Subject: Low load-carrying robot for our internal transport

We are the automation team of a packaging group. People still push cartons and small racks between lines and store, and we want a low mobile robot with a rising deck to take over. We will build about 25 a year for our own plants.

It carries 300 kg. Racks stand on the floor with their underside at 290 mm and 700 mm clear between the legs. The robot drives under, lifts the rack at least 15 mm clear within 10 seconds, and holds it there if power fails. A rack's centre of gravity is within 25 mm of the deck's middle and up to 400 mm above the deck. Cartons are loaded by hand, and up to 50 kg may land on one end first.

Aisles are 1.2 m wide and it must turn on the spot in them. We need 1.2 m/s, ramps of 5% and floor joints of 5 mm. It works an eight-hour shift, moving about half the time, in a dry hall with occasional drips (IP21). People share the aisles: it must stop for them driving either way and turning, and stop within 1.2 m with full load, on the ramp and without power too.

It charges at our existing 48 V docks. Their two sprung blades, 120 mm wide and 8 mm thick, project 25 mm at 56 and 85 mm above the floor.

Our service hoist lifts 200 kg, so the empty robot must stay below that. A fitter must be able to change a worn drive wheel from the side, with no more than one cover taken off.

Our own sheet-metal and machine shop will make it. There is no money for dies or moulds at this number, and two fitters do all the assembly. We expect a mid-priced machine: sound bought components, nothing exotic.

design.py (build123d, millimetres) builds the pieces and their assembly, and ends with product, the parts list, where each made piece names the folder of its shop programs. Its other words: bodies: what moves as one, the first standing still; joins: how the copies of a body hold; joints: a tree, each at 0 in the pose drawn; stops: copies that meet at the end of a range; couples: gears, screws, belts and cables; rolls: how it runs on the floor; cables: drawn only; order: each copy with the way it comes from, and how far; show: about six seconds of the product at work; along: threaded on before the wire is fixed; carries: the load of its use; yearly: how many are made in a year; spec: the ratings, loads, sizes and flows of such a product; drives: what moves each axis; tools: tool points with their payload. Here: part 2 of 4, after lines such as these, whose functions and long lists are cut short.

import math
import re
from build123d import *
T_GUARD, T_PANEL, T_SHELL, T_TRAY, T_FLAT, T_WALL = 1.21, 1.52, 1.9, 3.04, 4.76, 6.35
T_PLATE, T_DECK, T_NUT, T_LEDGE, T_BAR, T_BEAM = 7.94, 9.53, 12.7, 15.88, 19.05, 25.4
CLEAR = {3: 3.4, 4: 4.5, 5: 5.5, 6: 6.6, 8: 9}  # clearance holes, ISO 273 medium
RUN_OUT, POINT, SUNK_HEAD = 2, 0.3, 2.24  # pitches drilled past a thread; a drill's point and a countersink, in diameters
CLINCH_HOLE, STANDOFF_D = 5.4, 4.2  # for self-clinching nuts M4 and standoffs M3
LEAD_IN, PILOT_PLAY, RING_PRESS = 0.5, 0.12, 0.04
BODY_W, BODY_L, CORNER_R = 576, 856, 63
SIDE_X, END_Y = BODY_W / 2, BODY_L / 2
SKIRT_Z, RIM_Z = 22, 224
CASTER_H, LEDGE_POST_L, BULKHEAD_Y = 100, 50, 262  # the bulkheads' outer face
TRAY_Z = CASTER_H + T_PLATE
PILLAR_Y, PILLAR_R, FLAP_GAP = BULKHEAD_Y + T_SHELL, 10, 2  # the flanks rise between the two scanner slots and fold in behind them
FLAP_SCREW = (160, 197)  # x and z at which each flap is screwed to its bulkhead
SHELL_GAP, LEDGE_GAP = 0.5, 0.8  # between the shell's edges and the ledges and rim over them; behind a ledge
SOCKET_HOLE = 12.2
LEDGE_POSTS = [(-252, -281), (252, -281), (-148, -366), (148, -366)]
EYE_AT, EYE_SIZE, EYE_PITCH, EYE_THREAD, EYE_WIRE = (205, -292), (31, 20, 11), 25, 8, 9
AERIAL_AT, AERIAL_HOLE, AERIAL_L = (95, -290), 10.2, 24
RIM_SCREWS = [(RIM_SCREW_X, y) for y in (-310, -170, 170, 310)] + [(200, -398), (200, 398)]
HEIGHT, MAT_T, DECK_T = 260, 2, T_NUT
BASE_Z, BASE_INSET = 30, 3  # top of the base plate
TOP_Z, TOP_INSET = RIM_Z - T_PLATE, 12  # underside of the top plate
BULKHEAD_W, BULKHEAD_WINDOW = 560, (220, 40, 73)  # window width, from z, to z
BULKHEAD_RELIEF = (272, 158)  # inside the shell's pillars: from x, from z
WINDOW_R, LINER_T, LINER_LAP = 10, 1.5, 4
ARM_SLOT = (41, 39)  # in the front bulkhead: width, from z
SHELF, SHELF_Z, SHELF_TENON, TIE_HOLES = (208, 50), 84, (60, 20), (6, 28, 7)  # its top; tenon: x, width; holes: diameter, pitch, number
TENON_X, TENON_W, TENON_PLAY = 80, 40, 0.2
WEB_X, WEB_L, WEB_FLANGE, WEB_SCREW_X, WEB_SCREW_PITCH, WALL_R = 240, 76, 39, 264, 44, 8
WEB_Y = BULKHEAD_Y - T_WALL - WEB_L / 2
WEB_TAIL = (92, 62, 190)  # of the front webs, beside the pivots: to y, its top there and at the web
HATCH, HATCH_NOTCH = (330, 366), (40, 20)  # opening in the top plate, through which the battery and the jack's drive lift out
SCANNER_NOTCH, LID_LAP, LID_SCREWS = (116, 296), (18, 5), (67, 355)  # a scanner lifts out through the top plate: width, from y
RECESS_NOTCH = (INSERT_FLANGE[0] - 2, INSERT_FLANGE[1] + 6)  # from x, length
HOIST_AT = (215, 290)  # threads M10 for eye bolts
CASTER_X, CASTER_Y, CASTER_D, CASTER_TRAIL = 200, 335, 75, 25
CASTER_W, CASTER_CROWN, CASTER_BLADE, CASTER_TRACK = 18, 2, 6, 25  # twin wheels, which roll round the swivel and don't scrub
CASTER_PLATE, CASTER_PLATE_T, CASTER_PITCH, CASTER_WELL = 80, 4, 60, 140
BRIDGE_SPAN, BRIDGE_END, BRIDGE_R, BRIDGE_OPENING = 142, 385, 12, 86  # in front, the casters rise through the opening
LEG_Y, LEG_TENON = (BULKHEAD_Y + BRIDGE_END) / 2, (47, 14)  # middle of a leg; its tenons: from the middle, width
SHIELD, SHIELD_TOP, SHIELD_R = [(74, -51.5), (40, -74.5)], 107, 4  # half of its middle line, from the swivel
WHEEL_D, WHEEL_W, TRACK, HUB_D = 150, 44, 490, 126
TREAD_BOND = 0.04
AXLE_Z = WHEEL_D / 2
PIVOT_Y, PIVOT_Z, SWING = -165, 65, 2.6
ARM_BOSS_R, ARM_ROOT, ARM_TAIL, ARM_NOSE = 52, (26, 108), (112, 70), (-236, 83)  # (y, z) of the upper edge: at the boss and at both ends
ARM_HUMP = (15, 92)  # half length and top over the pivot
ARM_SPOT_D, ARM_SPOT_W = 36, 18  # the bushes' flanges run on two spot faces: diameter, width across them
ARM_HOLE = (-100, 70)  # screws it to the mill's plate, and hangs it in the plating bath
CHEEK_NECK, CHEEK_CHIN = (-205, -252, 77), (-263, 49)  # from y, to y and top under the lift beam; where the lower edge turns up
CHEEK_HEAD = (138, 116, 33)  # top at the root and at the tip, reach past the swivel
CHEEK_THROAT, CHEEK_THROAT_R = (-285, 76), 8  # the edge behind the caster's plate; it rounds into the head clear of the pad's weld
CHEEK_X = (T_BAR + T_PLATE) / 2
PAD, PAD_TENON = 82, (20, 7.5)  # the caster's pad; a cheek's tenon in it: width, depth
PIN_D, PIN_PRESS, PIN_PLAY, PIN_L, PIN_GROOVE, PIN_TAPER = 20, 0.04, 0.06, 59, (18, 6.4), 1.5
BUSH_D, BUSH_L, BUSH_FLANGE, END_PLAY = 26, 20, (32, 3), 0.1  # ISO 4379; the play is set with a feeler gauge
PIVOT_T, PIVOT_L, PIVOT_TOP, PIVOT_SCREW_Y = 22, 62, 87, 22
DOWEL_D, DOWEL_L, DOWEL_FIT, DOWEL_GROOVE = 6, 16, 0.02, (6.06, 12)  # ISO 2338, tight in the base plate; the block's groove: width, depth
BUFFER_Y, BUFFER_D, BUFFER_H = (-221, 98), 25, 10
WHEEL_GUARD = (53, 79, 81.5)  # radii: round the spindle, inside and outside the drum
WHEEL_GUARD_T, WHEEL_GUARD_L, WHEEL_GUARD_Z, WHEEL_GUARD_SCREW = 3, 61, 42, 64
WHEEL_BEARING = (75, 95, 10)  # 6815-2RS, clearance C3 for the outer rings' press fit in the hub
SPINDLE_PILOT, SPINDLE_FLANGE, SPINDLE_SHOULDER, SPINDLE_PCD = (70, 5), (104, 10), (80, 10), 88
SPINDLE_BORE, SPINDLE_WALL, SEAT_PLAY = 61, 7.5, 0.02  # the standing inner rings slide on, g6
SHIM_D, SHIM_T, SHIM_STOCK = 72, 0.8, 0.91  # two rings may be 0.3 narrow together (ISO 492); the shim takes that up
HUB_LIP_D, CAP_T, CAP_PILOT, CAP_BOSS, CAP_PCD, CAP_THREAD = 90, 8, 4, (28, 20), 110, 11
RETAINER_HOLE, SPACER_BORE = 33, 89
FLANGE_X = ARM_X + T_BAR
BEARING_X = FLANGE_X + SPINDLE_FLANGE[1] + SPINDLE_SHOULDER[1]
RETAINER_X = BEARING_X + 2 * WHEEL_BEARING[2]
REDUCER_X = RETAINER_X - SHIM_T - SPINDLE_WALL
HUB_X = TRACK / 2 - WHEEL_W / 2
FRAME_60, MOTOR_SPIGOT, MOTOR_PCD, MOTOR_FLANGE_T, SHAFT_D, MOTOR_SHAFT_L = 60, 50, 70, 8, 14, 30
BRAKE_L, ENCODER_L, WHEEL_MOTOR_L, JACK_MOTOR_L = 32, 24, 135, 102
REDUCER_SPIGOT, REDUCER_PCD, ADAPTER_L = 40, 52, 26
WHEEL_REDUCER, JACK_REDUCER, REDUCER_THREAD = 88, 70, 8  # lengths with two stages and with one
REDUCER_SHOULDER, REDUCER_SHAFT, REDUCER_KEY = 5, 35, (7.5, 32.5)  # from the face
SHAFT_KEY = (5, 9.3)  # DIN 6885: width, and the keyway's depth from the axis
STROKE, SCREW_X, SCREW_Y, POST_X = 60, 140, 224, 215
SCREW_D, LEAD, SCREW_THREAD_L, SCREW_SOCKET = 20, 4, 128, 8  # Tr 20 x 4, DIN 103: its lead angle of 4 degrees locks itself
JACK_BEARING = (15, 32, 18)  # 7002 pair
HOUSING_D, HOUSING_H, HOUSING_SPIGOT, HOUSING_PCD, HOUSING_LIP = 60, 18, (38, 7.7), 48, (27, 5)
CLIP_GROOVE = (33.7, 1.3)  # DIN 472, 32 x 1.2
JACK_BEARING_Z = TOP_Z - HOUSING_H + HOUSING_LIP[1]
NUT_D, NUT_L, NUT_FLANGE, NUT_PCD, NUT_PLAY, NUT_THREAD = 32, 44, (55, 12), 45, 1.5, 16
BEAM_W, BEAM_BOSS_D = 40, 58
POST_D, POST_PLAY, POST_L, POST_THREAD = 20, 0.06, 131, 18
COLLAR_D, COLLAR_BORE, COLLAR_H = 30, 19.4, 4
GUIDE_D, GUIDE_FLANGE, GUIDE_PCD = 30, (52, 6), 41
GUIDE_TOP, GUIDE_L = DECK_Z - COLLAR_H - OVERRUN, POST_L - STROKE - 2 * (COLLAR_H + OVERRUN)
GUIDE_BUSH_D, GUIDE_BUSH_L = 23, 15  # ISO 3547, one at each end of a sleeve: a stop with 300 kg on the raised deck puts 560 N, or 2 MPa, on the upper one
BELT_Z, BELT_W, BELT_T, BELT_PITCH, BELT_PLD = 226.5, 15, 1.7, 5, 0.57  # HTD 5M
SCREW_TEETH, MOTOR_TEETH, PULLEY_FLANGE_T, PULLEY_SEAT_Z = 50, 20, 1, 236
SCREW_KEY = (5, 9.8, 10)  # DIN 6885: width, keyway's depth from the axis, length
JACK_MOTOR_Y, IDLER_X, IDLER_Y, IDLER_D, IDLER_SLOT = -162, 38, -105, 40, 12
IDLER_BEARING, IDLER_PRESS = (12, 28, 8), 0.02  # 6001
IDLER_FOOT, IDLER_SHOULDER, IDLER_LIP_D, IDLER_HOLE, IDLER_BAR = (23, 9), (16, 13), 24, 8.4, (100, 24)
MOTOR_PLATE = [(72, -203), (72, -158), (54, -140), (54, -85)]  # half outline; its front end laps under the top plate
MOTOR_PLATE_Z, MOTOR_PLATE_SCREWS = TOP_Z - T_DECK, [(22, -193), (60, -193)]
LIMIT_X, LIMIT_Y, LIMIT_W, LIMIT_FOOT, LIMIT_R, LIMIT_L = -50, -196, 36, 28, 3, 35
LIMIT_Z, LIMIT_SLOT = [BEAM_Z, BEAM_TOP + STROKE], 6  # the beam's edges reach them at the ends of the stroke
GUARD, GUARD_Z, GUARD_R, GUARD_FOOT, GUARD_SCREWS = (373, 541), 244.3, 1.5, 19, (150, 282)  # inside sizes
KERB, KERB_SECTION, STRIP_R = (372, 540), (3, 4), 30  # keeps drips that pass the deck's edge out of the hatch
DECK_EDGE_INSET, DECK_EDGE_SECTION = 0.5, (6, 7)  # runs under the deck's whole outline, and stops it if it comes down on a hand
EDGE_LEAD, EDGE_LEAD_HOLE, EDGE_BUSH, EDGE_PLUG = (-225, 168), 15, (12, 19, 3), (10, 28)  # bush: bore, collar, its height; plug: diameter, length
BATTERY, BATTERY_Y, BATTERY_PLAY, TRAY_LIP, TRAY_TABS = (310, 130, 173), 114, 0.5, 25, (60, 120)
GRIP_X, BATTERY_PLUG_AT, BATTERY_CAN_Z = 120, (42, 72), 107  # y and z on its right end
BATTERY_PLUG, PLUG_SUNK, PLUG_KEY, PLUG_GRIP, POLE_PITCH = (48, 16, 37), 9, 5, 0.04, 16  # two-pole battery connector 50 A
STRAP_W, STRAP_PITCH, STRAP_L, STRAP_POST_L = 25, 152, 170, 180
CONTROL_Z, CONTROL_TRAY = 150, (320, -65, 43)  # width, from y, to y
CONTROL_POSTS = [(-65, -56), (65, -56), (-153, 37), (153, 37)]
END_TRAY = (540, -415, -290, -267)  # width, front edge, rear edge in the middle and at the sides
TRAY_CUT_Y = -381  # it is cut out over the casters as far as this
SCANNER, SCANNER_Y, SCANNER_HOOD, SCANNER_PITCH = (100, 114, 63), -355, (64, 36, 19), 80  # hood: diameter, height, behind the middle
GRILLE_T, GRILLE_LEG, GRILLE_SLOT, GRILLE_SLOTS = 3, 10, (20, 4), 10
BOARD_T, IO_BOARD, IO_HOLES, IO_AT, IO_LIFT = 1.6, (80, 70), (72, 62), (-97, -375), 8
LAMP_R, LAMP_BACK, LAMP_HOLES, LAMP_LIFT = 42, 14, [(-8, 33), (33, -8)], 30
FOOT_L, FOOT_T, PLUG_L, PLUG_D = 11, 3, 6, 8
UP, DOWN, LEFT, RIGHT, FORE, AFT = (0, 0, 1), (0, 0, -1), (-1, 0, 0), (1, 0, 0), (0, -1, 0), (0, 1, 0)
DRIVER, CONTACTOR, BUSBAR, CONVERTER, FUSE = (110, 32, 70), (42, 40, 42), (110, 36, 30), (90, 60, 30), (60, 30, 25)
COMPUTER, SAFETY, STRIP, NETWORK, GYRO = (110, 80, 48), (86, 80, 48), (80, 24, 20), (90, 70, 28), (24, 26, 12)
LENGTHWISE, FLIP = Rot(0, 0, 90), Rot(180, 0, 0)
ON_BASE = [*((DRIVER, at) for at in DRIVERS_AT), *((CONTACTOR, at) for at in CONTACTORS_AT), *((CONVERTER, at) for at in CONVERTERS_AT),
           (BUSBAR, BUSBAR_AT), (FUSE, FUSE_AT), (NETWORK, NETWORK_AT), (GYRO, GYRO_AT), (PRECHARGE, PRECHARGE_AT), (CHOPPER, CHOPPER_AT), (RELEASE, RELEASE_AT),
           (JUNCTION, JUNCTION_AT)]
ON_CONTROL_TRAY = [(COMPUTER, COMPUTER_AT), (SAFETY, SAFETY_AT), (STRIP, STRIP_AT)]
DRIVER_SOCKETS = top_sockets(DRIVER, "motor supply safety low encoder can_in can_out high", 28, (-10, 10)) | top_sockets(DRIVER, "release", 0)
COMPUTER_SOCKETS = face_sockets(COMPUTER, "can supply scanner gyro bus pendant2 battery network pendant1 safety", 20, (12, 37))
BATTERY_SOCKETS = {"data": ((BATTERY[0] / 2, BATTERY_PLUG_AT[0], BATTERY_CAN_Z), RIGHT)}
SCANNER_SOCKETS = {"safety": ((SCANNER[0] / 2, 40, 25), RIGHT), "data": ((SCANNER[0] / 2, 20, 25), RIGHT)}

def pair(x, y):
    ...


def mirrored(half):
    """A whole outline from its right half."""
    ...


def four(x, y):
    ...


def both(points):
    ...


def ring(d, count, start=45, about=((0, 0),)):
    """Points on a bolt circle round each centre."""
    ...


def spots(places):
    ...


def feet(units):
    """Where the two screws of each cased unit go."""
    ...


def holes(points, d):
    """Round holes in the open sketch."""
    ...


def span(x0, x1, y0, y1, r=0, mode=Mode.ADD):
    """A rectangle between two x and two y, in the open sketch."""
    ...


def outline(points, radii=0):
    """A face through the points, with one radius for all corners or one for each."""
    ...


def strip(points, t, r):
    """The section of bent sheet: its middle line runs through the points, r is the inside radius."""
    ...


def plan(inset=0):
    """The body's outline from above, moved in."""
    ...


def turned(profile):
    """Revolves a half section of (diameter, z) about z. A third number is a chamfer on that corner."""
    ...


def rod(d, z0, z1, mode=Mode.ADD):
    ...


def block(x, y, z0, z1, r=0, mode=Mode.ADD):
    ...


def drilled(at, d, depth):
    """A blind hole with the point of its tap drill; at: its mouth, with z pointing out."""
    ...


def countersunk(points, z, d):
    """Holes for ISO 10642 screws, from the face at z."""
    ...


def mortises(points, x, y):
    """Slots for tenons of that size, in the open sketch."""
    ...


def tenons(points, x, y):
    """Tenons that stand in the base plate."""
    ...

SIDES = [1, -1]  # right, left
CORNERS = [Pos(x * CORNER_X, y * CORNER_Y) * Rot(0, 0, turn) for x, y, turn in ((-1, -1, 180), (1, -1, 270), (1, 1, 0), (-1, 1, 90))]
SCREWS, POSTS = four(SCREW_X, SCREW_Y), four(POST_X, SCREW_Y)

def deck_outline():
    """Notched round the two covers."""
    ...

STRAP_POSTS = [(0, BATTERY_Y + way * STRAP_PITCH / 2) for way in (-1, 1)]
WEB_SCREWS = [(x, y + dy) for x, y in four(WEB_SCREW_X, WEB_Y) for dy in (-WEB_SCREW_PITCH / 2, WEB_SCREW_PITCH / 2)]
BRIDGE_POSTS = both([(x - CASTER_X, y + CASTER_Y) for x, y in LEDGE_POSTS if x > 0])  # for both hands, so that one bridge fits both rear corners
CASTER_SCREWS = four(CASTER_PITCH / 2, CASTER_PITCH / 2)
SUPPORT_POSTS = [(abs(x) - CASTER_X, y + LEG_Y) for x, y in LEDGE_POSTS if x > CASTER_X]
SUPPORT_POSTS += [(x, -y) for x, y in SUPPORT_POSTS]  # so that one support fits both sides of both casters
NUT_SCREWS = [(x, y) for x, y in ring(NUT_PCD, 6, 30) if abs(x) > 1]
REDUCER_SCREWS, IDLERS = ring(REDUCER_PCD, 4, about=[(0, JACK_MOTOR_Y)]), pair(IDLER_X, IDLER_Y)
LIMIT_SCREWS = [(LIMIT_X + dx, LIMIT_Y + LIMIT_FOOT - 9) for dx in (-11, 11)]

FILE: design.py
def bulkhead(slots):
    with BuildPart() as wall:
        with BuildSketch():
            span(-BULKHEAD_W / 2, BULKHEAD_W / 2, BASE_Z, TOP_Z)
            for x in (-TENON_X, TENON_X):
                span(x - TENON_W / 2, x + TENON_W / 2, BASE_Z - T_WALL, BASE_Z)
            add(cable_window(), mode=Mode.SUBTRACT)
            for side in SIDES:
                span(side * BULKHEAD_RELIEF[0], side * BODY_W, BULKHEAD_RELIEF[1], HEIGHT, 3, Mode.SUBTRACT)
            holes(pair(*FLAP_SCREW), 5)
            mortises(pair(SHELF_TENON[0], SHELF_Z - T_FLAT / 2), SHELF_TENON[1], T_FLAT)
            for x in slots:
                span(x - ARM_SLOT[0] / 2, x + ARM_SLOT[0] / 2, ARM_SLOT[1], HEIGHT, 3, Mode.SUBTRACT)
        extrude(amount=T_WALL)
    return wall.part


def make_bulkhead():
    return bulkhead([])


def make_front_bulkhead():
    """The rockers drop into its two slots."""
    return bulkhead([-CASTER_X, CASTER_X])


def make_cable_shelf():
    """Roofs the harness under a lift beam, and has holes for its ties. The origin lies on the bulkhead."""
    (width, deep), (tenon_x, tenon_w), (d, pitch, count) = SHELF, SHELF_TENON, TIE_HOLES
    with BuildPart() as shelf:
        with BuildSketch():
            add(outline(mirrored([(width / 2, 0), (width / 2, deep)]), [0, 8, 8, 0]))
            for x in (-tenon_x, tenon_x):
                span(x - tenon_w / 2, x + tenon_w / 2, -T_FLAT, 0)
            with Locations((0, deep - 12)), GridLocations(pitch, 0, count, 1):
                Circle(d / 2, mode=Mode.SUBTRACT)
        extrude(amount=T_FLAT)
    return shelf.part


def cable_window(grow=0):
    width, low, high = BULKHEAD_WINDOW
    return outline([(-width / 2 - grow, low - grow), (width / 2 + grow, low - grow), (width / 2 + grow, high + grow), (-width / 2 - grow, high + grow)], WINDOW_R + grow)


def make_cable_bush():  # a profile whose ends butt, drawn as a closed ring
    """Lines the window of a bulkhead, so that the harness meets no cut edge."""
    with BuildPart() as bush:
        extrude(cable_window(LINER_LAP), -LINER_T)
        extrude(cable_window(), T_WALL + LINER_T)
        extrude(cable_window(-LINER_T), 2 * T_WALL, both=True, mode=Mode.SUBTRACT)
        ends = bush.faces().sort_by(Axis.Z)
        fillet(ends[0].inner_wires()[0].edges() + ends[-1].inner_wires()[0].edges(), 1)
    return bush.part


def make_caster_bridge():
    """Its origin lies on the floor under the caster's swivel."""
    leg, top = (BRIDGE_SPAN + T_PLATE) / 2, CASTER_H + T_PLATE / 2
    with BuildPart() as bridge:
        section = strip([(-leg, BASE_Z), (-leg, top), (leg, top), (leg, BASE_Z)], T_PLATE, BRIDGE_R)
        extrude(Plane.XZ.offset(BRIDGE_END - CASTER_Y) * section, BRIDGE_END - BULKHEAD_Y, dir=AFT)
        tenons(pair(leg, CASTER_Y - LEG_Y + LEG_TENON[0]), T_PLATE, LEG_TENON[1])
        with Locations(*[(x, y, TRAY_Z) for x, y in CASTER_SCREWS]):
            Hole(8 / 2)
        with Locations(*[(x, y, TRAY_Z) for x, y in BRIDGE_POSTS]):
            Hole(6 / 2)
    return bridge.part


def make_tray_support():
    """Two of them wall in a front caster, and carry the tray. The origin lies on the floor between them."""
    leg, top = (BRIDGE_SPAN + T_WALL) / 2, TRAY_Z - T_WALL / 2
    with BuildPart() as support:
        section = strip([(leg, BASE_Z), (leg, top), (BRIDGE_OPENING / 2, top)], T_WALL, WALL_R)
        extrude(Plane.XZ * section, (BRIDGE_END - BULKHEAD_Y) / 2, both=True)
        tenons([(leg, way * LEG_TENON[0]) for way in (-1, 1)], T_WALL, LEG_TENON[1])
        with Locations(*[(x, y, TRAY_Z) for x, y in SUPPORT_POSTS]):
            Hole(6 / 2)
    return support.part


def make_caster_shield():
    """Closes the outer end of a caster's well. The origin lies under the swivel."""
    with BuildPart() as shield:
        extrude(strip(mirrored(SHIELD), T_TRAY, SHIELD_R), SHIELD_TOP - BASE_Z, dir=UP)
    return shield.part


def web(tail=0):
    """Braces a bulkhead, and takes two screws of the top plate. tail: the way along y in which it runs on to stiffen the base plate."""
    to_y, low, high = WEB_TAIL
    with BuildPart() as plate:
        section = strip([(T_WALL / 2, BASE_Z), (T_WALL / 2, TOP_Z - T_WALL / 2), (WEB_FLANGE, TOP_Z - T_WALL / 2)], T_WALL, WALL_R)
        extrude(Plane.XZ * section, WEB_L / 2, both=True)
        if tail:
            root, end = tail * WEB_L / 2, tail * (WEB_Y - to_y)
            extrude(Plane.YZ * outline([(root, BASE_Z), (end, BASE_Z), (end, low), (root, high)]), T_WALL, dir=RIGHT)
        tenons([(T_WALL / 2, 0)], T_WALL, TENON_W)
        with Locations(*[(WEB_SCREW_X - WEB_X, y, TOP_Z) for y in (-WEB_SCREW_PITCH / 2, WEB_SCREW_PITCH / 2)]):
            Hole(6 / 2)
    return plate.part


def make_corner_web():
    return web()


def make_right_pivot_web():
    return web(1)


def make_left_pivot_web():
    return web(-1)


def make_top_plate():
    """Carries the jack and the rim, and roofs the scanner slots."""
    with BuildPart() as plate:
        with BuildSketch():
            plan(TOP_INSET)
            (x, y), (notch, deep) = (size / 2 for size in HATCH), HATCH_NOTCH
            add(outline(mirrored([(x, -y), (x, y), (notch / 2, y), (notch / 2, y + deep)]), 5), mode=Mode.SUBTRACT)
            for side in SIDES:
                span(side * RECESS_NOTCH[0], side * BODY_W, -RECESS_NOTCH[1] / 2, RECESS_NOTCH[1] / 2, 5, Mode.SUBTRACT)
                span(-SCANNER_NOTCH[0] / 2, SCANNER_NOTCH[0] / 2, side * SCANNER_NOTCH[1], side * BODY_L, 2, Mode.SUBTRACT)
            holes(SCREWS, HOUSING_SPIGOT[0] + 0.3)
            holes(POSTS, GUIDE_D + 0.4)
            holes([EDGE_LEAD], EDGE_LEAD_HOLE)
            holes(ring(HOUSING_PCD, 4, about=SCREWS) + ring(GUIDE_PCD, 4, about=POSTS) + four(*GUARD_SCREWS) + four(*LID_SCREWS), 5)
            holes(RIM_SCREWS + [(-x, -y) for x, y in RIM_SCREWS], 6)
            holes(four(*HOIST_AT), 10)
        extrude(amount=T_PLATE)
        countersunk(WEB_SCREWS, T_PLATE, 6)
        countersunk(both(MOTOR_PLATE_SCREWS), T_PLATE, 5)
    return plate.part


def make_scanner_lid():
    half = SCANNER_NOTCH[0] / 2 + LID_LAP[0]
    with BuildPart() as lid:
        with BuildSketch():
            span(-half, half, TOP_INSET - END_Y, LID_LAP[1] - SCANNER_NOTCH[1], 4)
            holes(pair(LID_SCREWS[0], -LID_SCREWS[1]), CLEAR[5])
        extrude(amount=T_PANEL)
    return lid.part


# ---------------------------------------------------------------- casters
def make_caster_plate():
    with BuildPart() as plate:
        with BuildSketch(Plane.XY.offset(CASTER_H)):
            RectangleRounded(CASTER_PLATE, CASTER_PLATE, 8)
            holes(CASTER_SCREWS, CLEAR[8])
        extrude(amount=-CASTER_PLATE_T)
        turned([(0, 79), (28, 79, 1), (28, 82.9), (16, 82.9), (16, 91), (58, 91, 2), (58, CASTER_H), (0, CASTER_H)])  # ball race and kingpin
    return plate.part


def make_caster_fork():
    axle = CASTER_D / 2
    with BuildPart() as fork:
        turned([(16.1, 83), (58, 83), (58, 90.9, 2), (16.1, 90.9)])
        blade = outline([(-24, 84), (CASTER_TRAIL - 11, axle - 11), (CASTER_TRAIL + 14, axle - 11), (24, 84)], [0, 8, 8, 0])
        extrude(Plane.YZ * blade, CASTER_BLADE / 2, both=True)
        rod(28.2, 78.8, 83, Mode.SUBTRACT)  # round the kingpin's head
        rod(16.1, 83, 91, Mode.SUBTRACT)
        with Locations((0, CASTER_TRAIL, axle)):
            Cylinder(5, CASTER_TRACK + CASTER_W, rotation=(0, 90, 0))
    return fork.part


def make_caster_wheel():
    half, r = CASTER_W / 2, CASTER_D / 2
    with BuildPart() as wheel:
        with BuildSketch(Plane.XZ):
            with BuildLine():
                side = [(r - CASTER_CROWN, half), (29, half), (27, half - 3), (14, half - 3), (12, half), (5.05, half)]
                Polyline(*side, *[(x, -z) for x, z in reversed(side)])
                ThreePointArc((r - CASTER_CROWN, -half), (r, 0), side[0])
            make_face()
        revolve(axis=Axis.Z)
    return wheel.part


# ---------------------------------------------------------------- rockers
def arm_sole(y):
    """The height of the arm's underside over the buffer at y, on whose far edge it lands at the end of its swing."""
    lever, drop, swing = abs(y - PIVOT_Y) + BUFFER_D / 2 - 1, PIVOT_Z - BASE_Z - BUFFER_H, math.radians(SWING)
    return PIVOT_Z - drop * math.cos(swing) + lever * math.sin(swing)


def make_swing_arm():
    """The rear half of a rocker, with the pivot and the drive wheel. x runs aft, y is the height over the floor."""
    (root_y, root_z), (hump, hump_z), (nose_low, tail_low) = ARM_ROOT, ARM_HUMP, map(arm_sole, BUFFER_Y)
    corners = [(ARM_TAIL[0], tail_low), ARM_TAIL, ARM_ROOT, (-root_y, root_z), (PIVOT_Y + hump, hump_z), (PIVOT_Y - hump, hump_z),
               (CHEEK_NECK[0], ARM_NOSE[1]), ARM_NOSE, (ARM_NOSE[0], nose_low), (-root_y, nose_low), (root_y, tail_low)]
    with BuildPart() as arm:
        with BuildSketch():
            add(outline(corners, [2, 5, 0, 0, 40, 40, 20, 2, 2, 0, 0]))
            with Locations((0, AXLE_Z)):
                Circle(ARM_BOSS_R)
            holes([(PIVOT_Y, PIVOT_Z)], PIN_D)
            holes([(0, AXLE_Z)], SPINDLE_PILOT[0])
            holes([*ring(SPINDLE_PCD, 6, 0, [(0, AXLE_Z)]), ARM_HOLE], CLEAR[6])
            holes(pair(WHEEL_GUARD_SCREW, AXLE_Z), 5)
        extrude(amount=T_BAR)
        with Locations(*[(PIVOT_Y, PIVOT_Z, z) for z in (0, T_BAR)]):
            Cylinder(ARM_SPOT_D / 2, T_BAR - ARM_SPOT_W, mode=Mode.SUBTRACT)
        chamfer([e for e in arm.edges().filter_by(GeomType.CIRCLE) if e.is_closed and round(2 * e.radius) in (PIN_D, SPINDLE_PILOT[0])], LEAD_IN)  # on both faces, for either hand
        with Locations(Pos(PIVOT_Y, hump_z, T_BAR / 2) * Rot(-90, 0, 0)):  # for the pin's set screw
            Hole(6 / 2, hump_z - PIVOT_Z)
    return arm.part


def make_caster_cheek():
    """Two of them, lapped on a swing arm and welded in a jig, reach forward under the lift beam to the front caster."""
    (lap, riser, neck_z), (head_z, tip_z, reach), throat_y, pad = CHEEK_NECK, CHEEK_HEAD, CHEEK_THROAT[0], CASTER_H + T_DECK
    corners = [(lap, CHEEK_CHIN[1]), (lap, neck_z), (riser, neck_z), (riser, head_z), (PAD / 2 - CASTER_Y, head_z), (-CASTER_Y - reach, tip_z),
               (-CASTER_Y - reach, pad), (throat_y, pad), CHEEK_THROAT, CHEEK_CHIN]
    with BuildPart() as cheek:
        with BuildSketch():
            add(outline(corners, [5, 5, 8, 8, 40, 3, 0, CHEEK_THROAT_R, 10, 15]))
            span(-CASTER_Y - PAD_TENON[0] / 2, PAD_TENON[0] / 2 - CASTER_Y, pad - PAD_TENON[1], pad)
        extrude(amount=T_PLATE)
    return cheek.part


def make_caster_pad():
    """Welded under the tips of two cheeks."""
    with BuildPart() as pad:
        with BuildSketch():
            RectangleRounded(PAD, PAD, 5)
            mortises(pair(CHEEK_X, 0), T_PLATE, PAD_TENON[0])
            holes(CASTER_SCREWS, 8)
        extrude(amount=T_DECK)
    return pad.part


def make_wheel_guard():
    """Rides on the arm, and keeps what the tyre throws off out of the body. The origin lies on the axle, with y upward."""
    hole, inside, outside = WHEEL_GUARD
    with BuildPart() as guard:
        turned([(2 * hole, 0), (2 * outside, 0), (2 * outside, WHEEL_GUARD_L), (2 * inside, WHEEL_GUARD_L), (2 * inside, WHEEL_GUARD_T), (2 * hole, WHEEL_GUARD_T)])
        split(bisect_by=Plane((0, WHEEL_GUARD_Z - AXLE_Z, 0), z_dir=AFT))
        with Locations(*pair(WHEEL_GUARD_SCREW, 0)):
            Hole(CLEAR[5] / 2)
    return guard.part


def make_pivot_pin():
    """Pressed into the arm, and locked by a set screw in its groove; its ends run in the bushes."""
    run, press, half, seat, (root, groove) = PIN_D - PIN_PLAY, PIN_D + PIN_PRESS, PIN_L / 2, ARM_SPOT_W / 2, PIN_GROOVE
    with BuildPart() as pin:
        turned([(0, 0), (root, 0), (root, groove / 2), (press, groove / 2), (press, seat - PIN_TAPER), (run, seat), (run, half, 1), (0, half)])
        mirror(about=Plane.XY)
    return pin.part


def make_pivot_block():
    """One dowel in the groove across its sole sets it fore and aft. On that it turns into line with the pin, and slides up to the arm before it is screwed down.
    The origin lies on the pivot's axis."""
    sole, top, (wide, deep) = BASE_Z - PIVOT_Z, PIVOT_TOP - PIVOT_Z, DOWEL_GROOVE
    with BuildPart() as body:
        with BuildSketch():
            add(outline(mirrored([(PIVOT_L / 2, sole), (PIVOT_L / 2, top)]), [0, 2, 2, 0]))
            holes([(0, 0)], BUSH_D)
            with Locations((0, sole)):
                SlotOverall(2 * deep, wide, rotation=90, mode=Mode.SUBTRACT)
            add(outline(mirrored([(wide / 2 + LEAD_IN, sole), (wide / 2, sole + LEAD_IN)])), mode=Mode.SUBTRACT)
        extrude(amount=PIVOT_T / 2, both=True)
        chamfer(body.faces().sort_by(Axis.Z)[-1].inner_wires()[0].edges(), LEAD_IN)
        with Locations(*[Pos(x, top) * Rot(-90, 0, 0) for x in (-PIVOT_SCREW_Y, PIVOT_SCREW_Y)]):
            Hole(CLEAR[8] / 2)
    return body.part


def make_pivot_bush():
    seat, end = BUSH_D + RING_PRESS, BUSH_FLANGE[1] - BUSH_L
    with BuildPart() as bush:
        turned([(PIN_D, BUSH_FLANGE[1], LEAD_IN), BUSH_FLANGE, (BUSH_FLANGE[0], 0), (seat, 0), (seat, end, LEAD_IN), (PIN_D, end)])
    return bush.part


def make_droop_buffer():
    with BuildPart() as buffer:
        turned([(0, -6), (6, -6, LEAD_IN), (6, 0), (BUFFER_D, 0), (BUFFER_D, BUFFER_H, 1), (0, BUFFER_H)])
    return buffer.part


# ---------------------------------------------------------------- wheel hubs, with z pointing outward
def make_wheel_spindle():
    """Hollow: the reducer sits inside it, the two wheel bearings on it. The origin lies on the arm's face."""
    (pilot, back), (flange, thick), shoulder = SPINDLE_PILOT, SPINDLE_FLANGE, SPINDLE_SHOULDER[0]
    seat, floor, end = BEARING_X - FLANGE_X, REDUCER_X - FLANGE_X, RETAINER_X - SHIM_T - FLANGE_X
    with BuildPart() as spindle:
        turned([(SPINDLE_BORE, -back, LEAD_IN), (pilot - 0.04, -back, LEAD_IN), (pilot - 0.04, 0), (flange, 0, LEAD_IN), (flange, thick, LEAD_IN), (shoulder, thick), (shoulder, seat),
                (WHEEL_BEARING[0] - SEAT_PLAY, seat), (WHEEL_BEARING[0] - SEAT_PLAY, end, 1), (REDUCER_SPIGOT + 0.04, end), (REDUCER_SPIGOT + 0.04, floor, LEAD_IN), (SPINDLE_BORE, floor)])
        with BuildSketch():
            with Locations(*ring(SPINDLE_PCD, 6, 90)):
                Circle(6 / 2)
        extrude(amount=thick, mode=Mode.SUBTRACT)
        with Locations(*[(x, y, end) for x, y in ring(REDUCER_PCD, 4)]):
            Hole(CLEAR[5] / 2, SPINDLE_WALL)
    return spindle.part


def spindle_ring(d, t):
    with BuildPart() as plate:
        with BuildSketch():
            Circle(d / 2)
            holes([(0, 0)], RETAINER_HOLE)
            holes(ring(REDUCER_PCD, 4), CLEAR[5])
        extrude(amount=t)
    return plate.part


def make_bearing_retainer():
    return spindle_ring(SPINDLE_SHOULDER[0], T_FLAT)


def make_retainer_shim():
    """Ground to 0.03 under the step measured from the spindle's end to its rings, so that the four screws clamp retainer, spindle and reducer solid."""
    return spindle_ring(SHIM_D, SHIM_T)


def make_wheel_hub():
    lip, bore = BEARING_X - HUB_X, WHEEL_BEARING[1] - RING_PRESS
    with BuildPart() as hub:
        turned([(HUB_LIP_D, 0), (HUB_D, 0, LEAD_IN), (HUB_D, WHEEL_W, LEAD_IN), (bore, WHEEL_W, 1), (bore, lip), (HUB_LIP_D, lip)])
        for x, y in ring(CAP_PCD, 6, 0):
            drilled(Pos(x, y, WHEEL_W), 6, CAP_THREAD)
    return hub.part


def make_tyre():
    with BuildPart() as tyre:
        rod(WHEEL_D, 0, WHEEL_W)
        fillet(tyre.edges().filter_by(GeomType.CIRCLE), 3)
        rod(HUB_D + TREAD_BOND, 0, WHEEL_W, Mode.SUBTRACT)
    return tyre.part


def make_bearing_spacer():
    """Between the bearings' outer rings and the drive cap; it is parted off to the depth measured in its hub."""
    d, length = WHEEL_BEARING[1] - RING_PRESS - PILOT_PLAY, HUB_X + WHEEL_W - CAP_PILOT - RETAINER_X
    with BuildPart() as spacer:
        turned([(SPACER_BORE, 0), (d, 0), (d, length, LEAD_IN), (SPACER_BORE, length)])
    return spacer.part


def keyway(width, reach, z0, z1, mode=Mode.SUBTRACT):
    with Locations((reach / 2, 0, (z0 + z1) / 2)):
        Box(reach, width, z1 - z0, mode=mode)


def make_drive_cap():
    """Keyed to the reducer's shaft over the key's whole length, it turns the hub. The origin lies on the hub's face."""
    (boss, reach), pilot = CAP_BOSS, WHEEL_BEARING[1] - RING_PRESS - PILOT_PLAY
    with BuildPart() as cap:
        turned([(SHAFT_D, CAP_T), (HUB_D, CAP_T, 1), (HUB_D, 0), (pilot, 0), (pilot, -CAP_PILOT, LEAD_IN), (boss, -CAP_PILOT), (boss, -reach, LEAD_IN), (SHAFT_D, -reach, LEAD_IN)])
        keyway(*SHAFT_KEY, -reach, CAP_T)
        with Locations(*[(x, y, CAP_T) for x, y in ring(CAP_PCD, 6, 0)]):
            Hole(CLEAR[6] / 2, CAP_T)
    return cap.part


def bearing_ring(size, inner):
    bore, outside, width = size
    split = bore + (outside - bore) * (0.44 if bore == JACK_BEARING[0] else 0.32)
    with BuildPart() as part:
        d0, d1 = (bore, split) if inner else (split + 0.1, outside)
        turned([(d0, 0), (d1, 0), (d1, width), (d0, width)])
    return part.part


def make_inner_ring(size):
    return bearing_ring(size, True)


def make_outer_ring(size):
    return bearing_ring(size, False)


# ---------------------------------------------------------------- servo motors and reducers, with z = 0 on the front face
def plugs(sockets):
    for point, way in sockets.values():
        with Locations(Plane(point, z_dir=way)):
            Cylinder(PLUG_D / 2, PLUG_L, align=(Align.CENTER, Align.CENTER, Align.MIN))


def motor_sockets(length):
    """The encoder has one plug for its driver, and one for the safety controller."""
    return {"power": ((0, -FRAME_60 / 2, -35), FORE), **{name: ((x, -FRAME_60 / 2, ENCODER_L / 2 - length), FORE) for name, x in (("encoder", -9), ("speed", 9))}}


def motor_section(z0, z1, d=0):
    """The motor's square, or a round of that diameter, cut back for the flange screws."""
    with BuildSketch() as section:
        if d:
            Circle(d / 2)
        else:
            Rectangle(FRAME_60, FRAME_60)
        holes(ring(MOTOR_PCD + 8, 4), 19)
    extrude(Pos(0, 0, z0) * section.sketch, z1 - z0, dir=UP)


def make_motor_stator(length):
    back = BRAKE_L + ENCODER_L - length
    with BuildPart() as stator:
        motor_section(back, -MOTOR_FLANGE_T)
        with BuildSketch():
            RectangleRounded(FRAME_60, FRAME_60, 4)
            holes(ring(MOTOR_PCD, 4), CLEAR[5])
        extrude(amount=-MOTOR_FLANGE_T)
        rod(MOTOR_SPIGOT - 0.04, 0, 3)
        plugs({"power": motor_sockets(length)["power"]})
        rod(15.1, back, 3, Mode.SUBTRACT)
        rod(31, back + 7.9, -9.9, Mode.SUBTRACT)
    return stator.part


def make_motor_rotor(length, disc):
    back = BRAKE_L + ENCODER_L - length
    with BuildPart() as rotor:
        rod(SHAFT_D, 0, MOTOR_SHAFT_L)
        keyway(SHAFT_KEY[0], SHAFT_KEY[1] - 0.3, 8, MOTOR_SHAFT_L - 2, Mode.ADD)
        rod(15, ENCODER_L - length, 0)
        rod(30, back + 8, -10)  # magnets
        rod(disc, back - 9, back - 5)  # brake disc
        rod(8, 8 - length, ENCODER_L - length)
        rod(30, 10 - length, 11 - length)  # code disc
    return rotor.part


def make_motor_brake(length, disc, d=0):
    back = BRAKE_L + ENCODER_L - length
    with BuildPart() as brake:
        motor_section(back - BRAKE_L, back, d)
        rod(16, back - BRAKE_L, back, Mode.SUBTRACT)
        rod(disc + 2, back - 9.3, back - 4.7, Mode.SUBTRACT)
    return brake.part


def make_motor_encoder(length):
    with BuildPart() as encoder:
        motor_section(-length, ENCODER_L - length)
        plugs({name: motor_sockets(length)[name] for name in ("encoder", "speed")})
        rod(40, 3 - length, ENCODER_L - length, Mode.SUBTRACT)
    return encoder.part


def make_reducer_case(length):
    with BuildPart() as case:
        rod(FRAME_60, ADAPTER_L - length, 0)
        rod(REDUCER_SPIGOT, 0, 3)
        block(FRAME_60, FRAME_60, -length, ADAPTER_L - length, 4)
        rod(MOTOR_SPIGOT, -length, 4 - length, Mode.SUBTRACT)
        rod(28.1, -length, 32 - length, Mode.SUBTRACT)
        rod(44, 32 - length, -16, Mode.SUBTRACT)  # ring gear
        rod(17.1, -16, 3, Mode.SUBTRACT)
        for x, y in ring(REDUCER_PCD, 4):
            drilled(Pos(x, y, 0), 5, REDUCER_THREAD)
        for x, y in ring(MOTOR_PCD, 4):
            drilled(Pos(x, y, -length) * Rot(180, 0, 0), 5, 11)
    return case.part

def make_reducer_output(length):
    """Planet carrier, shaft and key."""
    shoulder, end = REDUCER_SHOULDER, REDUCER_SHAFT
    with BuildPart() as output:
        turned([(10.2, 32.1 - length), (43.8, 32.1 - length), (43.8, -16.1), (17, -16.1), (17, shoulder), (SHAFT_D, shoulder), (SHAFT_D, end, LEAD_IN), (0, end), (0, -20), (10.2, -20)])
        keyway(SHAFT_KEY[0], SHAFT_KEY[1] - 0.3, *REDUCER_KEY, Mode.ADD)
    return output.part


def make_reducer_input(length):
    """Keyed sleeve for the motor's shaft, and sun pinion."""
    start = 5 - length
    with BuildPart() as sun:
        turned([(SHAFT_D, start), (28, start), (28, start + 26.9), (10, start + 26.9), (10, -21), (0, -21), (0, start + 25.5), (SHAFT_D, start + 25.5)])
        keyway(*SHAFT_KEY, start, start + 25.5)
    return sun.part


def reducer_threads(length):
    return [*(tapped(5, (x, y, 0), (x, y, -REDUCER_THREAD)) for x, y in ring(REDUCER_PCD, 4)), *(tapped(5, (x, y, -length), (x, y, 11 - length)) for x, y in ring(MOTOR_PCD, 4))]


# ---------------------------------------------------------------- jack
KEY_Z = RIM_Z + 0.5
JACK_BEARING_TOP = JACK_BEARING_Z + JACK_BEARING[2]
JOURNAL_L, SCREW_END_L = 32, 39.5


def make_screw_housing():
    """Hangs under the top plate; the origin lies on the plate's underside."""
    (spigot, top), seat, bore = HOUSING_SPIGOT, JACK_BEARING_Z - TOP_Z, JACK_BEARING[1]
    groove = seat + JACK_BEARING[2]
    with BuildPart() as housing:
        turned([(HOUSING_LIP[0], -HOUSING_H), (HOUSING_D, -HOUSING_H), (HOUSING_D, 0, LEAD_IN), (spigot, 0), (spigot, top, LEAD_IN), (bore, top, 0.3), (bore, groove + CLIP_GROOVE[1]),
                (CLIP_GROOVE[0], groove + CLIP_GROOVE[1]), (CLIP_GROOVE[0], groove), (bore, groove), (bore, seat), (HOUSING_LIP[0], seat)])
        with Locations(*ring(HOUSING_PCD, 4)):
            Hole(CLEAR[5] / 2)
    return housing.part


def make_circlip():
    with BuildPart() as clip:
        with BuildSketch():
            Circle(CLIP_GROOVE[0] / 2)
            holes([(0.8, 0)], 28)
            span(0, 20, -3, 3, mode=Mode.SUBTRACT)
        extrude(amount=1.2)
    return clip.part


def make_lead_screw():  # its thread is drawn plain
    """The origin is its shoulder against the bearings. A key in its lower end holds it while the pulley's nut is tightened."""
    key = KEY_Z - JACK_BEARING_Z
    with BuildPart() as screw:
        turned([(0, -SCREW_THREAD_L), (SCREW_D, -SCREW_THREAD_L, 1), (SCREW_D, 0), (JACK_BEARING[0], 0), (JACK_BEARING[0], JOURNAL_L, LEAD_IN), (12, JOURNAL_L), (12, SCREW_END_L, LEAD_IN), (0, SCREW_END_L)])
        with Locations((SCREW_KEY[1] - 0.3 - SCREW_KEY[0], 0, key)):
            Box(SCREW_KEY[0], SCREW_KEY[0], SCREW_KEY[2], align=(Align.MIN, Align.CENTER, Align.MIN), mode=Mode.SUBTRACT)
        hexagon(SCREW_SOCKET, -SCREW_THREAD_L, SCREW_SOCKET - SCREW_THREAD_L, Mode.SUBTRACT)
    return screw.part


def make_pulley_key():
    with BuildPart() as key:
        Box(SCREW_KEY[0], SCREW_KEY[0], SCREW_KEY[2], align=(Align.MIN, Align.CENTER, Align.MIN))
    return key.part


def make_lead_nut():
    """The origin lies on the face of its flange that carries the beam."""
    (flange, thick), top = NUT_FLANGE, NUT_L - NUT_FLANGE[1]
    with BuildPart() as nut:
        turned([(SCREW_D + 0.1, -thick), (flange, -thick, LEAD_IN), (flange, 0), (NUT_D, 0), (NUT_D, top, 1), (SCREW_D + 0.1, top)])
        with Locations(*ring(NUT_PCD, 6, 30)):
            Hole(CLEAR[6] / 2)
    return nut.part


def make_lift_beam():
    with BuildPart() as beam:
        with BuildSketch() as shape:
            SlotCenterToCenter(2 * POST_X, BEAM_W)
            with Locations(*pair(SCREW_X, 0)):
                Circle(BEAM_BOSS_D / 2)
            fillet([v for v in shape.vertices() if abs(abs(v.Y) - BEAM_W / 2) < 1e-3 and abs(v.X) < POST_X - 1], 20)
            holes(pair(SCREW_X, 0), NUT_D + NUT_PLAY)
        extrude(amount=T_BEAM)
        with Locations(*[Pos(x, y) * FLIP for x, y in pair(POST_X, 0)]):
            CounterSinkHole(CLEAR[8] / 2, SUNK_HEAD * 8 / 2, counter_sink_angle=90)
        for x, y in both([(SCREW_X + x, y) for x, y in NUT_SCREWS]):
            drilled(Pos(x, y) * FLIP, 6, NUT_THREAD)
    return beam.part


def make_guide_post():
    with BuildPart() as post:
        turned([(0, 0), (POST_D - POST_PLAY, 0, LEAD_IN), (POST_D - POST_PLAY, POST_L, 1), (0, POST_L)])
        drilled(Pos(0, 0, POST_L), 8, POST_THREAD)
        drilled(Rot(180, 0, 0), 8, POST_THREAD)
    return post.part


def make_guide_sleeve():
    """Holds a post upright by two bushes, which are pressed flush into one reamed bore. The origin lies under its flange."""
    (flange, thick), top = GUIDE_FLANGE, GUIDE_TOP - RIM_Z
    foot = top - GUIDE_L
    with BuildPart() as sleeve:
        turned([(GUIDE_BUSH_D, foot, LEAD_IN), (GUIDE_D, foot, LEAD_IN), (GUIDE_D, 0), (flange, 0), (flange, thick, LEAD_IN), (GUIDE_D, thick),
                (GUIDE_D, top, LEAD_IN), (GUIDE_BUSH_D, top, LEAD_IN)])
        with Locations(*ring(GUIDE_PCD, 4)):
            Hole(CLEAR[5] / 2)
    return sleeve.part


def make_guide_bush():
    seat = GUIDE_BUSH_D + RING_PRESS
    with BuildPart() as bush:
        turned([(POST_D, 0, 0.3), (seat, 0, LEAD_IN), (seat, GUIDE_BUSH_L, LEAD_IN), (POST_D, GUIDE_BUSH_L, 0.3)])
    return bush.part


def make_end_buffer():
    with BuildPart() as buffer:
        turned([(COLLAR_BORE, 0), (COLLAR_D, 0, LEAD_IN), (COLLAR_D, COLLAR_H, LEAD_IN), (COLLAR_BORE, COLLAR_H)])
    return buffer.part


def tip_radius(teeth):
    return teeth * BELT_PITCH / (2 * math.pi) - BELT_PLD


def toothed_rim(teeth):
    """Teeth and both flanges of an HTD 5M pulley, about the belt's lower edge."""
    r = tip_radius(teeth)
    with BuildSketch() as teeth_section:
        Circle(r)
        with PolarLocations(r - 0.6, teeth):
            Circle(1.55, mode=Mode.SUBTRACT)
    extrude(Pos(0, 0, -0.5) * teeth_section.sketch, BELT_W + 1, dir=UP)
    for z in (-0.5 - PULLEY_FLANGE_T, BELT_W + 0.5):
        rod(2 * r + 5, z, z + PULLEY_FLANGE_T)


def make_screw_pulley():
    with BuildPart() as pulley:
        toothed_rim(SCREW_TEETH)
        rod(22, JACK_BEARING_TOP - BELT_Z, 0)
        rod(28, JACK_BEARING_TOP + 2 - BELT_Z, 0)
        rod(JACK_BEARING[0], -BELT_W, BELT_W, Mode.SUBTRACT)
        rod(36, PULLEY_SEAT_Z - BELT_Z, 2 * BELT_W, Mode.SUBTRACT)
        keyway(*SCREW_KEY[:2], -BELT_W, BELT_W)
    return pulley.part


def make_motor_pulley():
    with BuildPart() as pulley:
        toothed_rim(MOTOR_TEETH)
        rod(SHAFT_D, -BELT_W, 2 * BELT_W, Mode.SUBTRACT)
        keyway(*SHAFT_KEY, -BELT_W, 2 * BELT_W)
        with Locations(Pos(0, 0, BELT_W / 2) * Rot(0, -90, 0)):
            Cylinder(4 / 2, 20, align=(Align.CENTER, Align.CENTER, Align.MIN), mode=Mode.SUBTRACT)
    return pulley.part


def belt_side(out):
    """A face of the belt, that far outside the pulleys' tips. It runs anticlockwise, and round the two idlers on its back."""
    big, small, back = tip_radius(SCREW_TEETH) + out, tip_radius(MOTOR_TEETH) + out, out - BELT_T - IDLER_D / 2
    wheels = [(SCREW_X, -SCREW_Y, big), (SCREW_X, SCREW_Y, big), (-SCREW_X, SCREW_Y, big), (-SCREW_X, -SCREW_Y, big),
              (-IDLER_X, IDLER_Y, back), (0, JACK_MOTOR_Y, small), (IDLER_X, IDLER_Y, back)]
    runs = []
    for (x0, y0, r0), (x1, y1, r1) in zip(wheels, wheels[1:] + wheels[:1]):
        turn = math.atan2(y1 - y0, x1 - x0) - math.acos((r0 - r1) / math.hypot(x1 - x0, y1 - y0))
        normal = Vector(math.cos(turn), math.sin(turn))
        runs.append(Edge.make_line(Vector(x0, y0) + normal * r0, Vector(x1, y1) + normal * r1))
    return Wire([edge for a, b in zip(runs, runs[1:] + runs[:1]) for edge in (a, Edge.make_tangent_arc(a @ 1, a % 1, b @ 0))])


def make_belt():  # its back and cords without the teeth
    with BuildPart() as belt:
        extrude(Face(belt_side(BELT_T), [belt_side(0)]), BELT_W, dir=UP)
    return belt.part


def make_motor_plate():
    """Carries the gear motor, the idlers and the limit switches; with its four screws out it slides aft and lifts through the hatch."""
    with BuildPart() as plate:
        with BuildSketch():
            add(outline(mirrored(MOTOR_PLATE), 5))
            holes([(0, JACK_MOTOR_Y)], REDUCER_SPIGOT + 0.3)
            with Locations(*IDLERS):  # the idlers slide aft to tension the belt
                SlotCenterToCenter(IDLER_SLOT, CLEAR[8], rotation=90, mode=Mode.SUBTRACT)
            holes(both(MOTOR_PLATE_SCREWS) + LIMIT_SCREWS, 5)
        extrude(amount=T_DECK)
        countersunk(REDUCER_SCREWS, T_DECK, 5)
    return plate.part


def make_idler_bar():
    """The nut of both idlers' screws, so that the belt is tensioned from above."""
    with BuildPart() as bar:
        with BuildSketch():
            RectangleRounded(*IDLER_BAR, 4)
            holes(pair(IDLER_X, 0), 8)
        extrude(amount=T_NUT)
    return bar.part


def make_idler_axle():
    (foot, foot_h), (shoulder, seat) = IDLER_FOOT, IDLER_SHOULDER
    top = seat + IDLER_BEARING[2]
    with BuildPart() as axle:
        turned([(IDLER_HOLE, 0), (foot, 0), (foot, foot_h, LEAD_IN), (shoulder, foot_h), (shoulder, seat), (IDLER_BEARING[0], seat), (IDLER_BEARING[0], top, LEAD_IN), (IDLER_HOLE, top)])
    return axle.part


def make_idler_roller():
    """z = 0 is its upper face, with the lip that lies on the bearing."""
    lip, bore = BELT_Z + BELT_W + 1 - TOP_Z - IDLER_SHOULDER[1] - IDLER_BEARING[2], IDLER_BEARING[1] - IDLER_PRESS
    with BuildPart() as roller:
        turned([(IDLER_LIP_D, 0), (IDLER_D, 0), (IDLER_D, BELT_W + 2, LEAD_IN), (bore, BELT_W + 2, LEAD_IN), (bore, lip), (IDLER_LIP_D, lip)])
    return roller.part


def make_limit_bracket():
    """Hangs from the motor plate beside the front beam; the switches for both ends of the stroke are set in its slots."""
    mid, top = T_TRAY / 2, MOTOR_PLATE_Z
    with BuildPart() as bracket:
        section = strip([(LIMIT_Y + mid, LIMIT_Z[0] - 16), (LIMIT_Y + mid, top - mid), (LIMIT_Y + LIMIT_FOOT, top - mid)], T_TRAY, LIMIT_R)
        extrude(Plane.YZ * section, LIMIT_W / 2, both=True)
        with BuildSketch(Plane.XZ.offset(-LIMIT_Y)):
            with Locations(*[(0, z) for z in LIMIT_Z]):
                SlotCenterToCenter(LIMIT_SLOT, SOCKET_HOLE + 0.3, rotation=90)
        extrude(amount=-T_TRAY, mode=Mode.SUBTRACT)
        with Locations(*[(x - LIMIT_X, y, top) for x, y in LIMIT_SCREWS]):
            Hole(CLEAR[5] / 2, T_TRAY)
    return bracket.part


def make_belt_guard():
    """Covers the belt, the pulleys and the hatch, which the raised deck would lay open."""
    mid, (x, y) = T_GUARD / 2, (size / 2 for size in GUARD)
    top, foot = GUARD_Z + mid, RIM_Z + mid
    with BuildPart() as guard:
        ends = strip(mirrored([(y + GUARD_FOOT, foot), (y + mid, foot), (y + mid, top)]), T_GUARD, GUARD_R)
        extrude(Plane.YZ * ends, x - GUARD_R, both=True)
        sides = strip(mirrored([(x + mid, RIM_Z + SHELL_GAP), (x + mid, top)]), T_GUARD, GUARD_R)
        extrude(Plane.XZ * sides, y - GUARD_R - T_GUARD, both=True)
        with Locations(*[(x, y, RIM_Z + T_GUARD) for x, y in four(*GUARD_SCREWS)]):
            Hole(CLEAR[5] / 2, T_GUARD)
    return guard.part


def make_drip_kerb():  # its ends butt; drawn as a closed ring
    wide, high = KERB_SECTION
    with BuildPart() as kerb:
        block(*KERB, 0, high, STRIP_R)
        block(KERB[0] - 2 * wide, KERB[1] - 2 * wide, 0, high, STRIP_R - wide, Mode.SUBTRACT)
    return kerb.part


def make_deck_edge():
    """A frame made to the deck's drawing, with moulded corners."""
    (wide, high), rim = DECK_EDGE_SECTION, deck_outline().outer_wire()
    with BuildPart() as edge:
        extrude(Face(rim.offset_2d(-DECK_EDGE_INSET)), high, dir=UP)
        extrude(Face(rim.offset_2d(-DECK_EDGE_INSET - wide)), high, dir=UP, mode=Mode.SUBTRACT)
    return edge.part


def make_lead_bush():
    """The deck edge's plug passes through it; the lead slides in it, and hangs in a loop below."""
    d, (bore, collar, high) = EDGE_LEAD_HOLE + 0.4, EDGE_BUSH
    with BuildPart() as bush:
        turned([(bore, -T_PLATE, LEAD_IN), (d, -T_PLATE, LEAD_IN), (d, 0), (collar, 0), (collar, high, 1), (bore, high, 1)])
    return bush.part


def make_edge_plug():
    """Moulded on the deck edge's lead. The origin lies on its nose."""
    d, length = EDGE_PLUG
    with BuildPart() as plug:
        turned([(PLUG_D, 0, 0.3), (d, 0), (d, length / 2), (d / 2, length), (0, length), (0, PLUG_L + 1), (PLUG_D, PLUG_L + 1)])
    return plug.part


def make_limit_switch():
    """M12 barrel; the origin is its sensing face."""
    with BuildPart() as switch:
        turned([(0, 0), (12, 0, LEAD_IN), (12, LIMIT_L), (7, LIMIT_L), (7, LIMIT_L + PLUG_L), (0, LIMIT_L + PLUG_L)])
    return switch.part


# ---------------------------------------------------------------- battery, trays and boards
def plug_section(less=0):
    """One corner is cut off, so that the plug goes in one way only."""
    y, z = ((size - less) / 2 for size in BATTERY_PLUG[1:])
    return Plane.YZ * outline([(-y, -z), (y, -z), (y, z - PLUG_KEY), (y - PLUG_KEY, z), (-y, z)], 1)


def make_battery():
    """Its sockets face the right flank, where a hand reaches them through the service opening."""
    length, width, height = BATTERY
    with BuildPart() as battery:
        block(length, width, 0, height)
        fillet(battery.edges(), 5)
        with Locations(*[(x, 0, height) for x in (-GRIP_X, GRIP_X)]):  # sunk handles
            Box(50, 80, 48, mode=Mode.SUBTRACT)
            Box(14, 80, 8, align=(Align.CENTER, Align.CENTER, Align.MAX))
        extrude(Pos(length / 2, *BATTERY_PLUG_AT) * plug_section(PLUG_GRIP), PLUG_SUNK, dir=LEFT, mode=Mode.SUBTRACT)
        plugs(BATTERY_SOCKETS)
    return battery.part


def make_battery_plug():
    """The origin lies on its nose."""
    with BuildPart() as plug:
        extrude(plug_section(), BATTERY_PLUG[0], dir=RIGHT)
        chamfer(plug.faces().sort_by(Axis.X)[0].edges(), LEAD_IN)
    return plug.part


def make_battery_tray():
    """Lips on all four sides locate the pack; the strap's posts hold its two tongues down."""
    mid = T_TRAY / 2
    x, y = (size / 2 + BATTERY_PLAY + mid for size in BATTERY[:2])
    with BuildPart() as tray:
        extrude(Plane.XZ * strip(mirrored([(x, TRAY_LIP), (x, mid)]), T_TRAY, LIMIT_R), y - mid - LIMIT_R - T_TRAY, both=True)
        for side in SIDES:
            extrude(Plane.YZ.offset(side * sum(TRAY_TABS) / 2) * strip(mirrored([(y, TRAY_LIP), (y, mid)]), T_TRAY, LIMIT_R), (TRAY_TABS[1] - TRAY_TABS[0]) / 2, both=True)
        with BuildSketch():
            RectangleRounded(STRAP_W, STRAP_L, 3)
        extrude(amount=T_TRAY)
        with Locations(*[(0, y - BATTERY_Y) for _, y in STRAP_POSTS]):
            Hole(CLEAR[6] / 2)
    return tray.part


def make_battery_strap():
    with BuildPart() as strap:
        with BuildSketch():
            RectangleRounded(STRAP_W, STRAP_L, 3)
            holes([(0, y - BATTERY_Y) for _, y in STRAP_POSTS], CLEAR[6])
        extrude(amount=T_FLAT)
    return strap.part


def make_battery_pad():
    """10 thick, squeezed to 7."""
    with BuildPart() as pad:
        block(STRAP_W, BATTERY[1] - 10, 0, STRAP_POST_L - BATTERY[2])
    return pad.part


def make_control_tray():
    with BuildPart() as tray:
        with BuildSketch():
            span(-CONTROL_TRAY[0] / 2, CONTROL_TRAY[0] / 2, *CONTROL_TRAY[1:], 4)
            with Locations((0, CONTROL_TRAY[2])):  # round the battery's front post
                SlotCenterToCenter(10, 20, rotation=90, mode=Mode.SUBTRACT)
            for x, y in spots(feet(ON_BASE)):  # ways for a key to the screws below
                if CONTROL_TRAY[1] < y < CONTROL_TRAY[1] + 12:
                    with Locations((x, y - 6)):
                        SlotCenterToCenter(12, 8, rotation=90, mode=Mode.SUBTRACT)
            holes(CONTROL_POSTS, CLEAR[5])
            holes(spots(feet(ON_CONTROL_TRAY)), CLINCH_HOLE)
        extrude(amount=T_TRAY)
    return tray.part


IO_STANDOFFS = [(IO_AT[0] + x, IO_AT[1] + y) for x, y in four(IO_HOLES[0] / 2, IO_HOLES[1] / 2)]
LAMP_STANDOFFS = spots([corner * Pos(x, y) for corner in CORNERS[:2] for x, y in LAMP_HOLES])
SCANNER_SCREWS = [(x, SCANNER_Y + y) for x, y in four(SCANNER_PITCH / 2, SCANNER_PITCH / 2)]


def make_end_tray():
    """Lies over two casters, with a scanner, an interface board and two lamp boards."""
    width, front, middle, back = END_TRAY
    half = [(width / 2, front), (width / 2, back), (BULKHEAD_WINDOW[0] / 2, back), (BULKHEAD_WINDOW[0] / 2, middle)]
    with BuildPart() as tray:
        with BuildSketch():
            add(outline(mirrored(half), [45, 4, 4, 6, 6, 4, 4, 45]))
            for x in (-CASTER_X, CASTER_X):
                span(x - BRIDGE_OPENING / 2, x + BRIDGE_OPENING / 2, TRAY_CUT_Y, 0, 5, Mode.SUBTRACT)
            holes(LEDGE_POSTS, CLEAR[6])
            holes(SCANNER_SCREWS, CLEAR[5])
            holes(IO_STANDOFFS + LAMP_STANDOFFS, STANDOFF_D)
        extrude(amount=T_TRAY)
    return tray.part


def make_well_grille():
    """Closes the well behind a scanner, and lets the buzzer's sound out. The origin lies on the shell, level with the scanner's top."""
    deep = -SCANNER_Y - SCANNER[1] / 2 - PILLAR_Y - 1
    with BuildPart() as grille:
        with BuildSketch():
            span(-SCANNER[0] / 2, SCANNER[0] / 2, -deep, 0)
            with Locations((0, -(deep + GRILLE_T) / 2)), GridLocations(9, 0, GRILLE_SLOTS, 1):
                SlotOverall(*GRILLE_SLOT, rotation=90, mode=Mode.SUBTRACT)
        extrude(amount=-GRILLE_T)
        Box(SCANNER[0], GRILLE_T, GRILLE_LEG, align=(Align.CENTER, Align.MAX, Align.MAX))
    return grille.part


def make_interface_board():
    with BuildPart() as board:
        with BuildSketch():
            RectangleRounded(*IO_BOARD, 3)
            holes(four(IO_HOLES[0] / 2, IO_HOLES[1] / 2), 3.2)
        extrude(amount=BOARD_T)
    return board.part


def make_lamp_board():
    """The origin is the middle of the corner's curve."""
    with BuildPart() as board:
        with BuildSketch():
            add(outline([(-LAMP_BACK, -LAMP_BACK), (LAMP_R, -LAMP_BACK), (LAMP_R, LAMP_R), (-LAMP_BACK, LAMP_R)], [2, 2, LAMP_R, 2]))
            holes(LAMP_HOLES, 3.2)
        extrude(amount=BOARD_T)
    return board.part


# ---------------------------------------------------------------- bought electrics
def cased(size, sockets, r=2):
    """A case on a foot plate, with its plugs."""
    length, width, height = size
    with BuildSketch() as foot:
        RectangleRounded(length + 2 * FOOT_L, min(width, 40), 2)
        holes(pair((length + FOOT_L) / 2, 0), CLEAR[4])
    extrude(foot.sketch, FOOT_T)
    block(length, width, 0, height, r)
    plugs(sockets)


def make_servo_driver():
    with BuildPart() as driver:
        cased(DRIVER, DRIVER_SOCKETS)
        with Locations((0, DRIVER[1] / 2, DRIVER[2] / 2 - 4)), GridLocations(9, 0, 11, 1):  # fins
            Box(5, 12, DRIVER[2] - 16, mode=Mode.SUBTRACT)
    return driver.part


def make_computer():
    with BuildPart() as computer:
        cased(COMPUTER, COMPUTER_SOCKETS)
        with Locations((0, 0, COMPUTER[2])), GridLocations(8, 0, 13, 1):  # fins
            Box(4, COMPUTER[1], 10, mode=Mode.SUBTRACT)
    return computer.part


def make_cased_unit(size, sockets, r=2):
    with BuildPart() as unit:
        cased(size, sockets, r)
    return unit.part


def make_scanner():
    """Its top fills the well; the hood with the window stands in the slot."""
    hood, high, behind = SCANNER_HOOD
    with BuildPart() as scanner:
        block(*SCANNER[:2], 0, SCANNER[2], 4)
        with Locations((0, behind, SCANNER[2])):
            Cone(hood / 2 - 6, hood / 2, high - 6, align=(Align.CENTER, Align.CENTER, Align.MIN))
            with Locations((0, 0, high - 3)):
                Cylinder(hood / 2, 6)
        plugs(SCANNER_SOCKETS)
        for x, y in four(SCANNER_PITCH / 2, SCANNER_PITCH / 2):
            drilled(Pos(x, y) * Rot(180, 0, 0), 5, 10)
    return scanner.part


def make_photo_sensor():
    with BuildPart() as sensor:
        block(*EYE_SIZE[:2], 0, EYE_SIZE[2], 1.5)
        with Locations(*[(x, 6) for x in (-EYE_PITCH / 2, EYE_PITCH / 2)]):
            Hole(CLEAR[3] / 2)
        with Locations(*[Pos(x, -EYE_SIZE[1] / 2, EYE_SIZE[2] / 2) * Rot(90, 0, 0) for x in (-5, 5)]):  # lenses
            Hole(3.5, 1)
    return sensor.part


def make_aerial():
    with BuildPart() as aerial:
        turned([(0, -AERIAL_L), (10, -AERIAL_L, LEAD_IN), (10, 0), (40, 0), (40, 11, 4), (0, 11)])
    return aerial.part


STOP_L, BUTTON_L, PILOT_L, PENDANT_L, INLET_L, RELEASE_KEY_L = 40, 32, 20, 16, 30, 30  # behind their panels
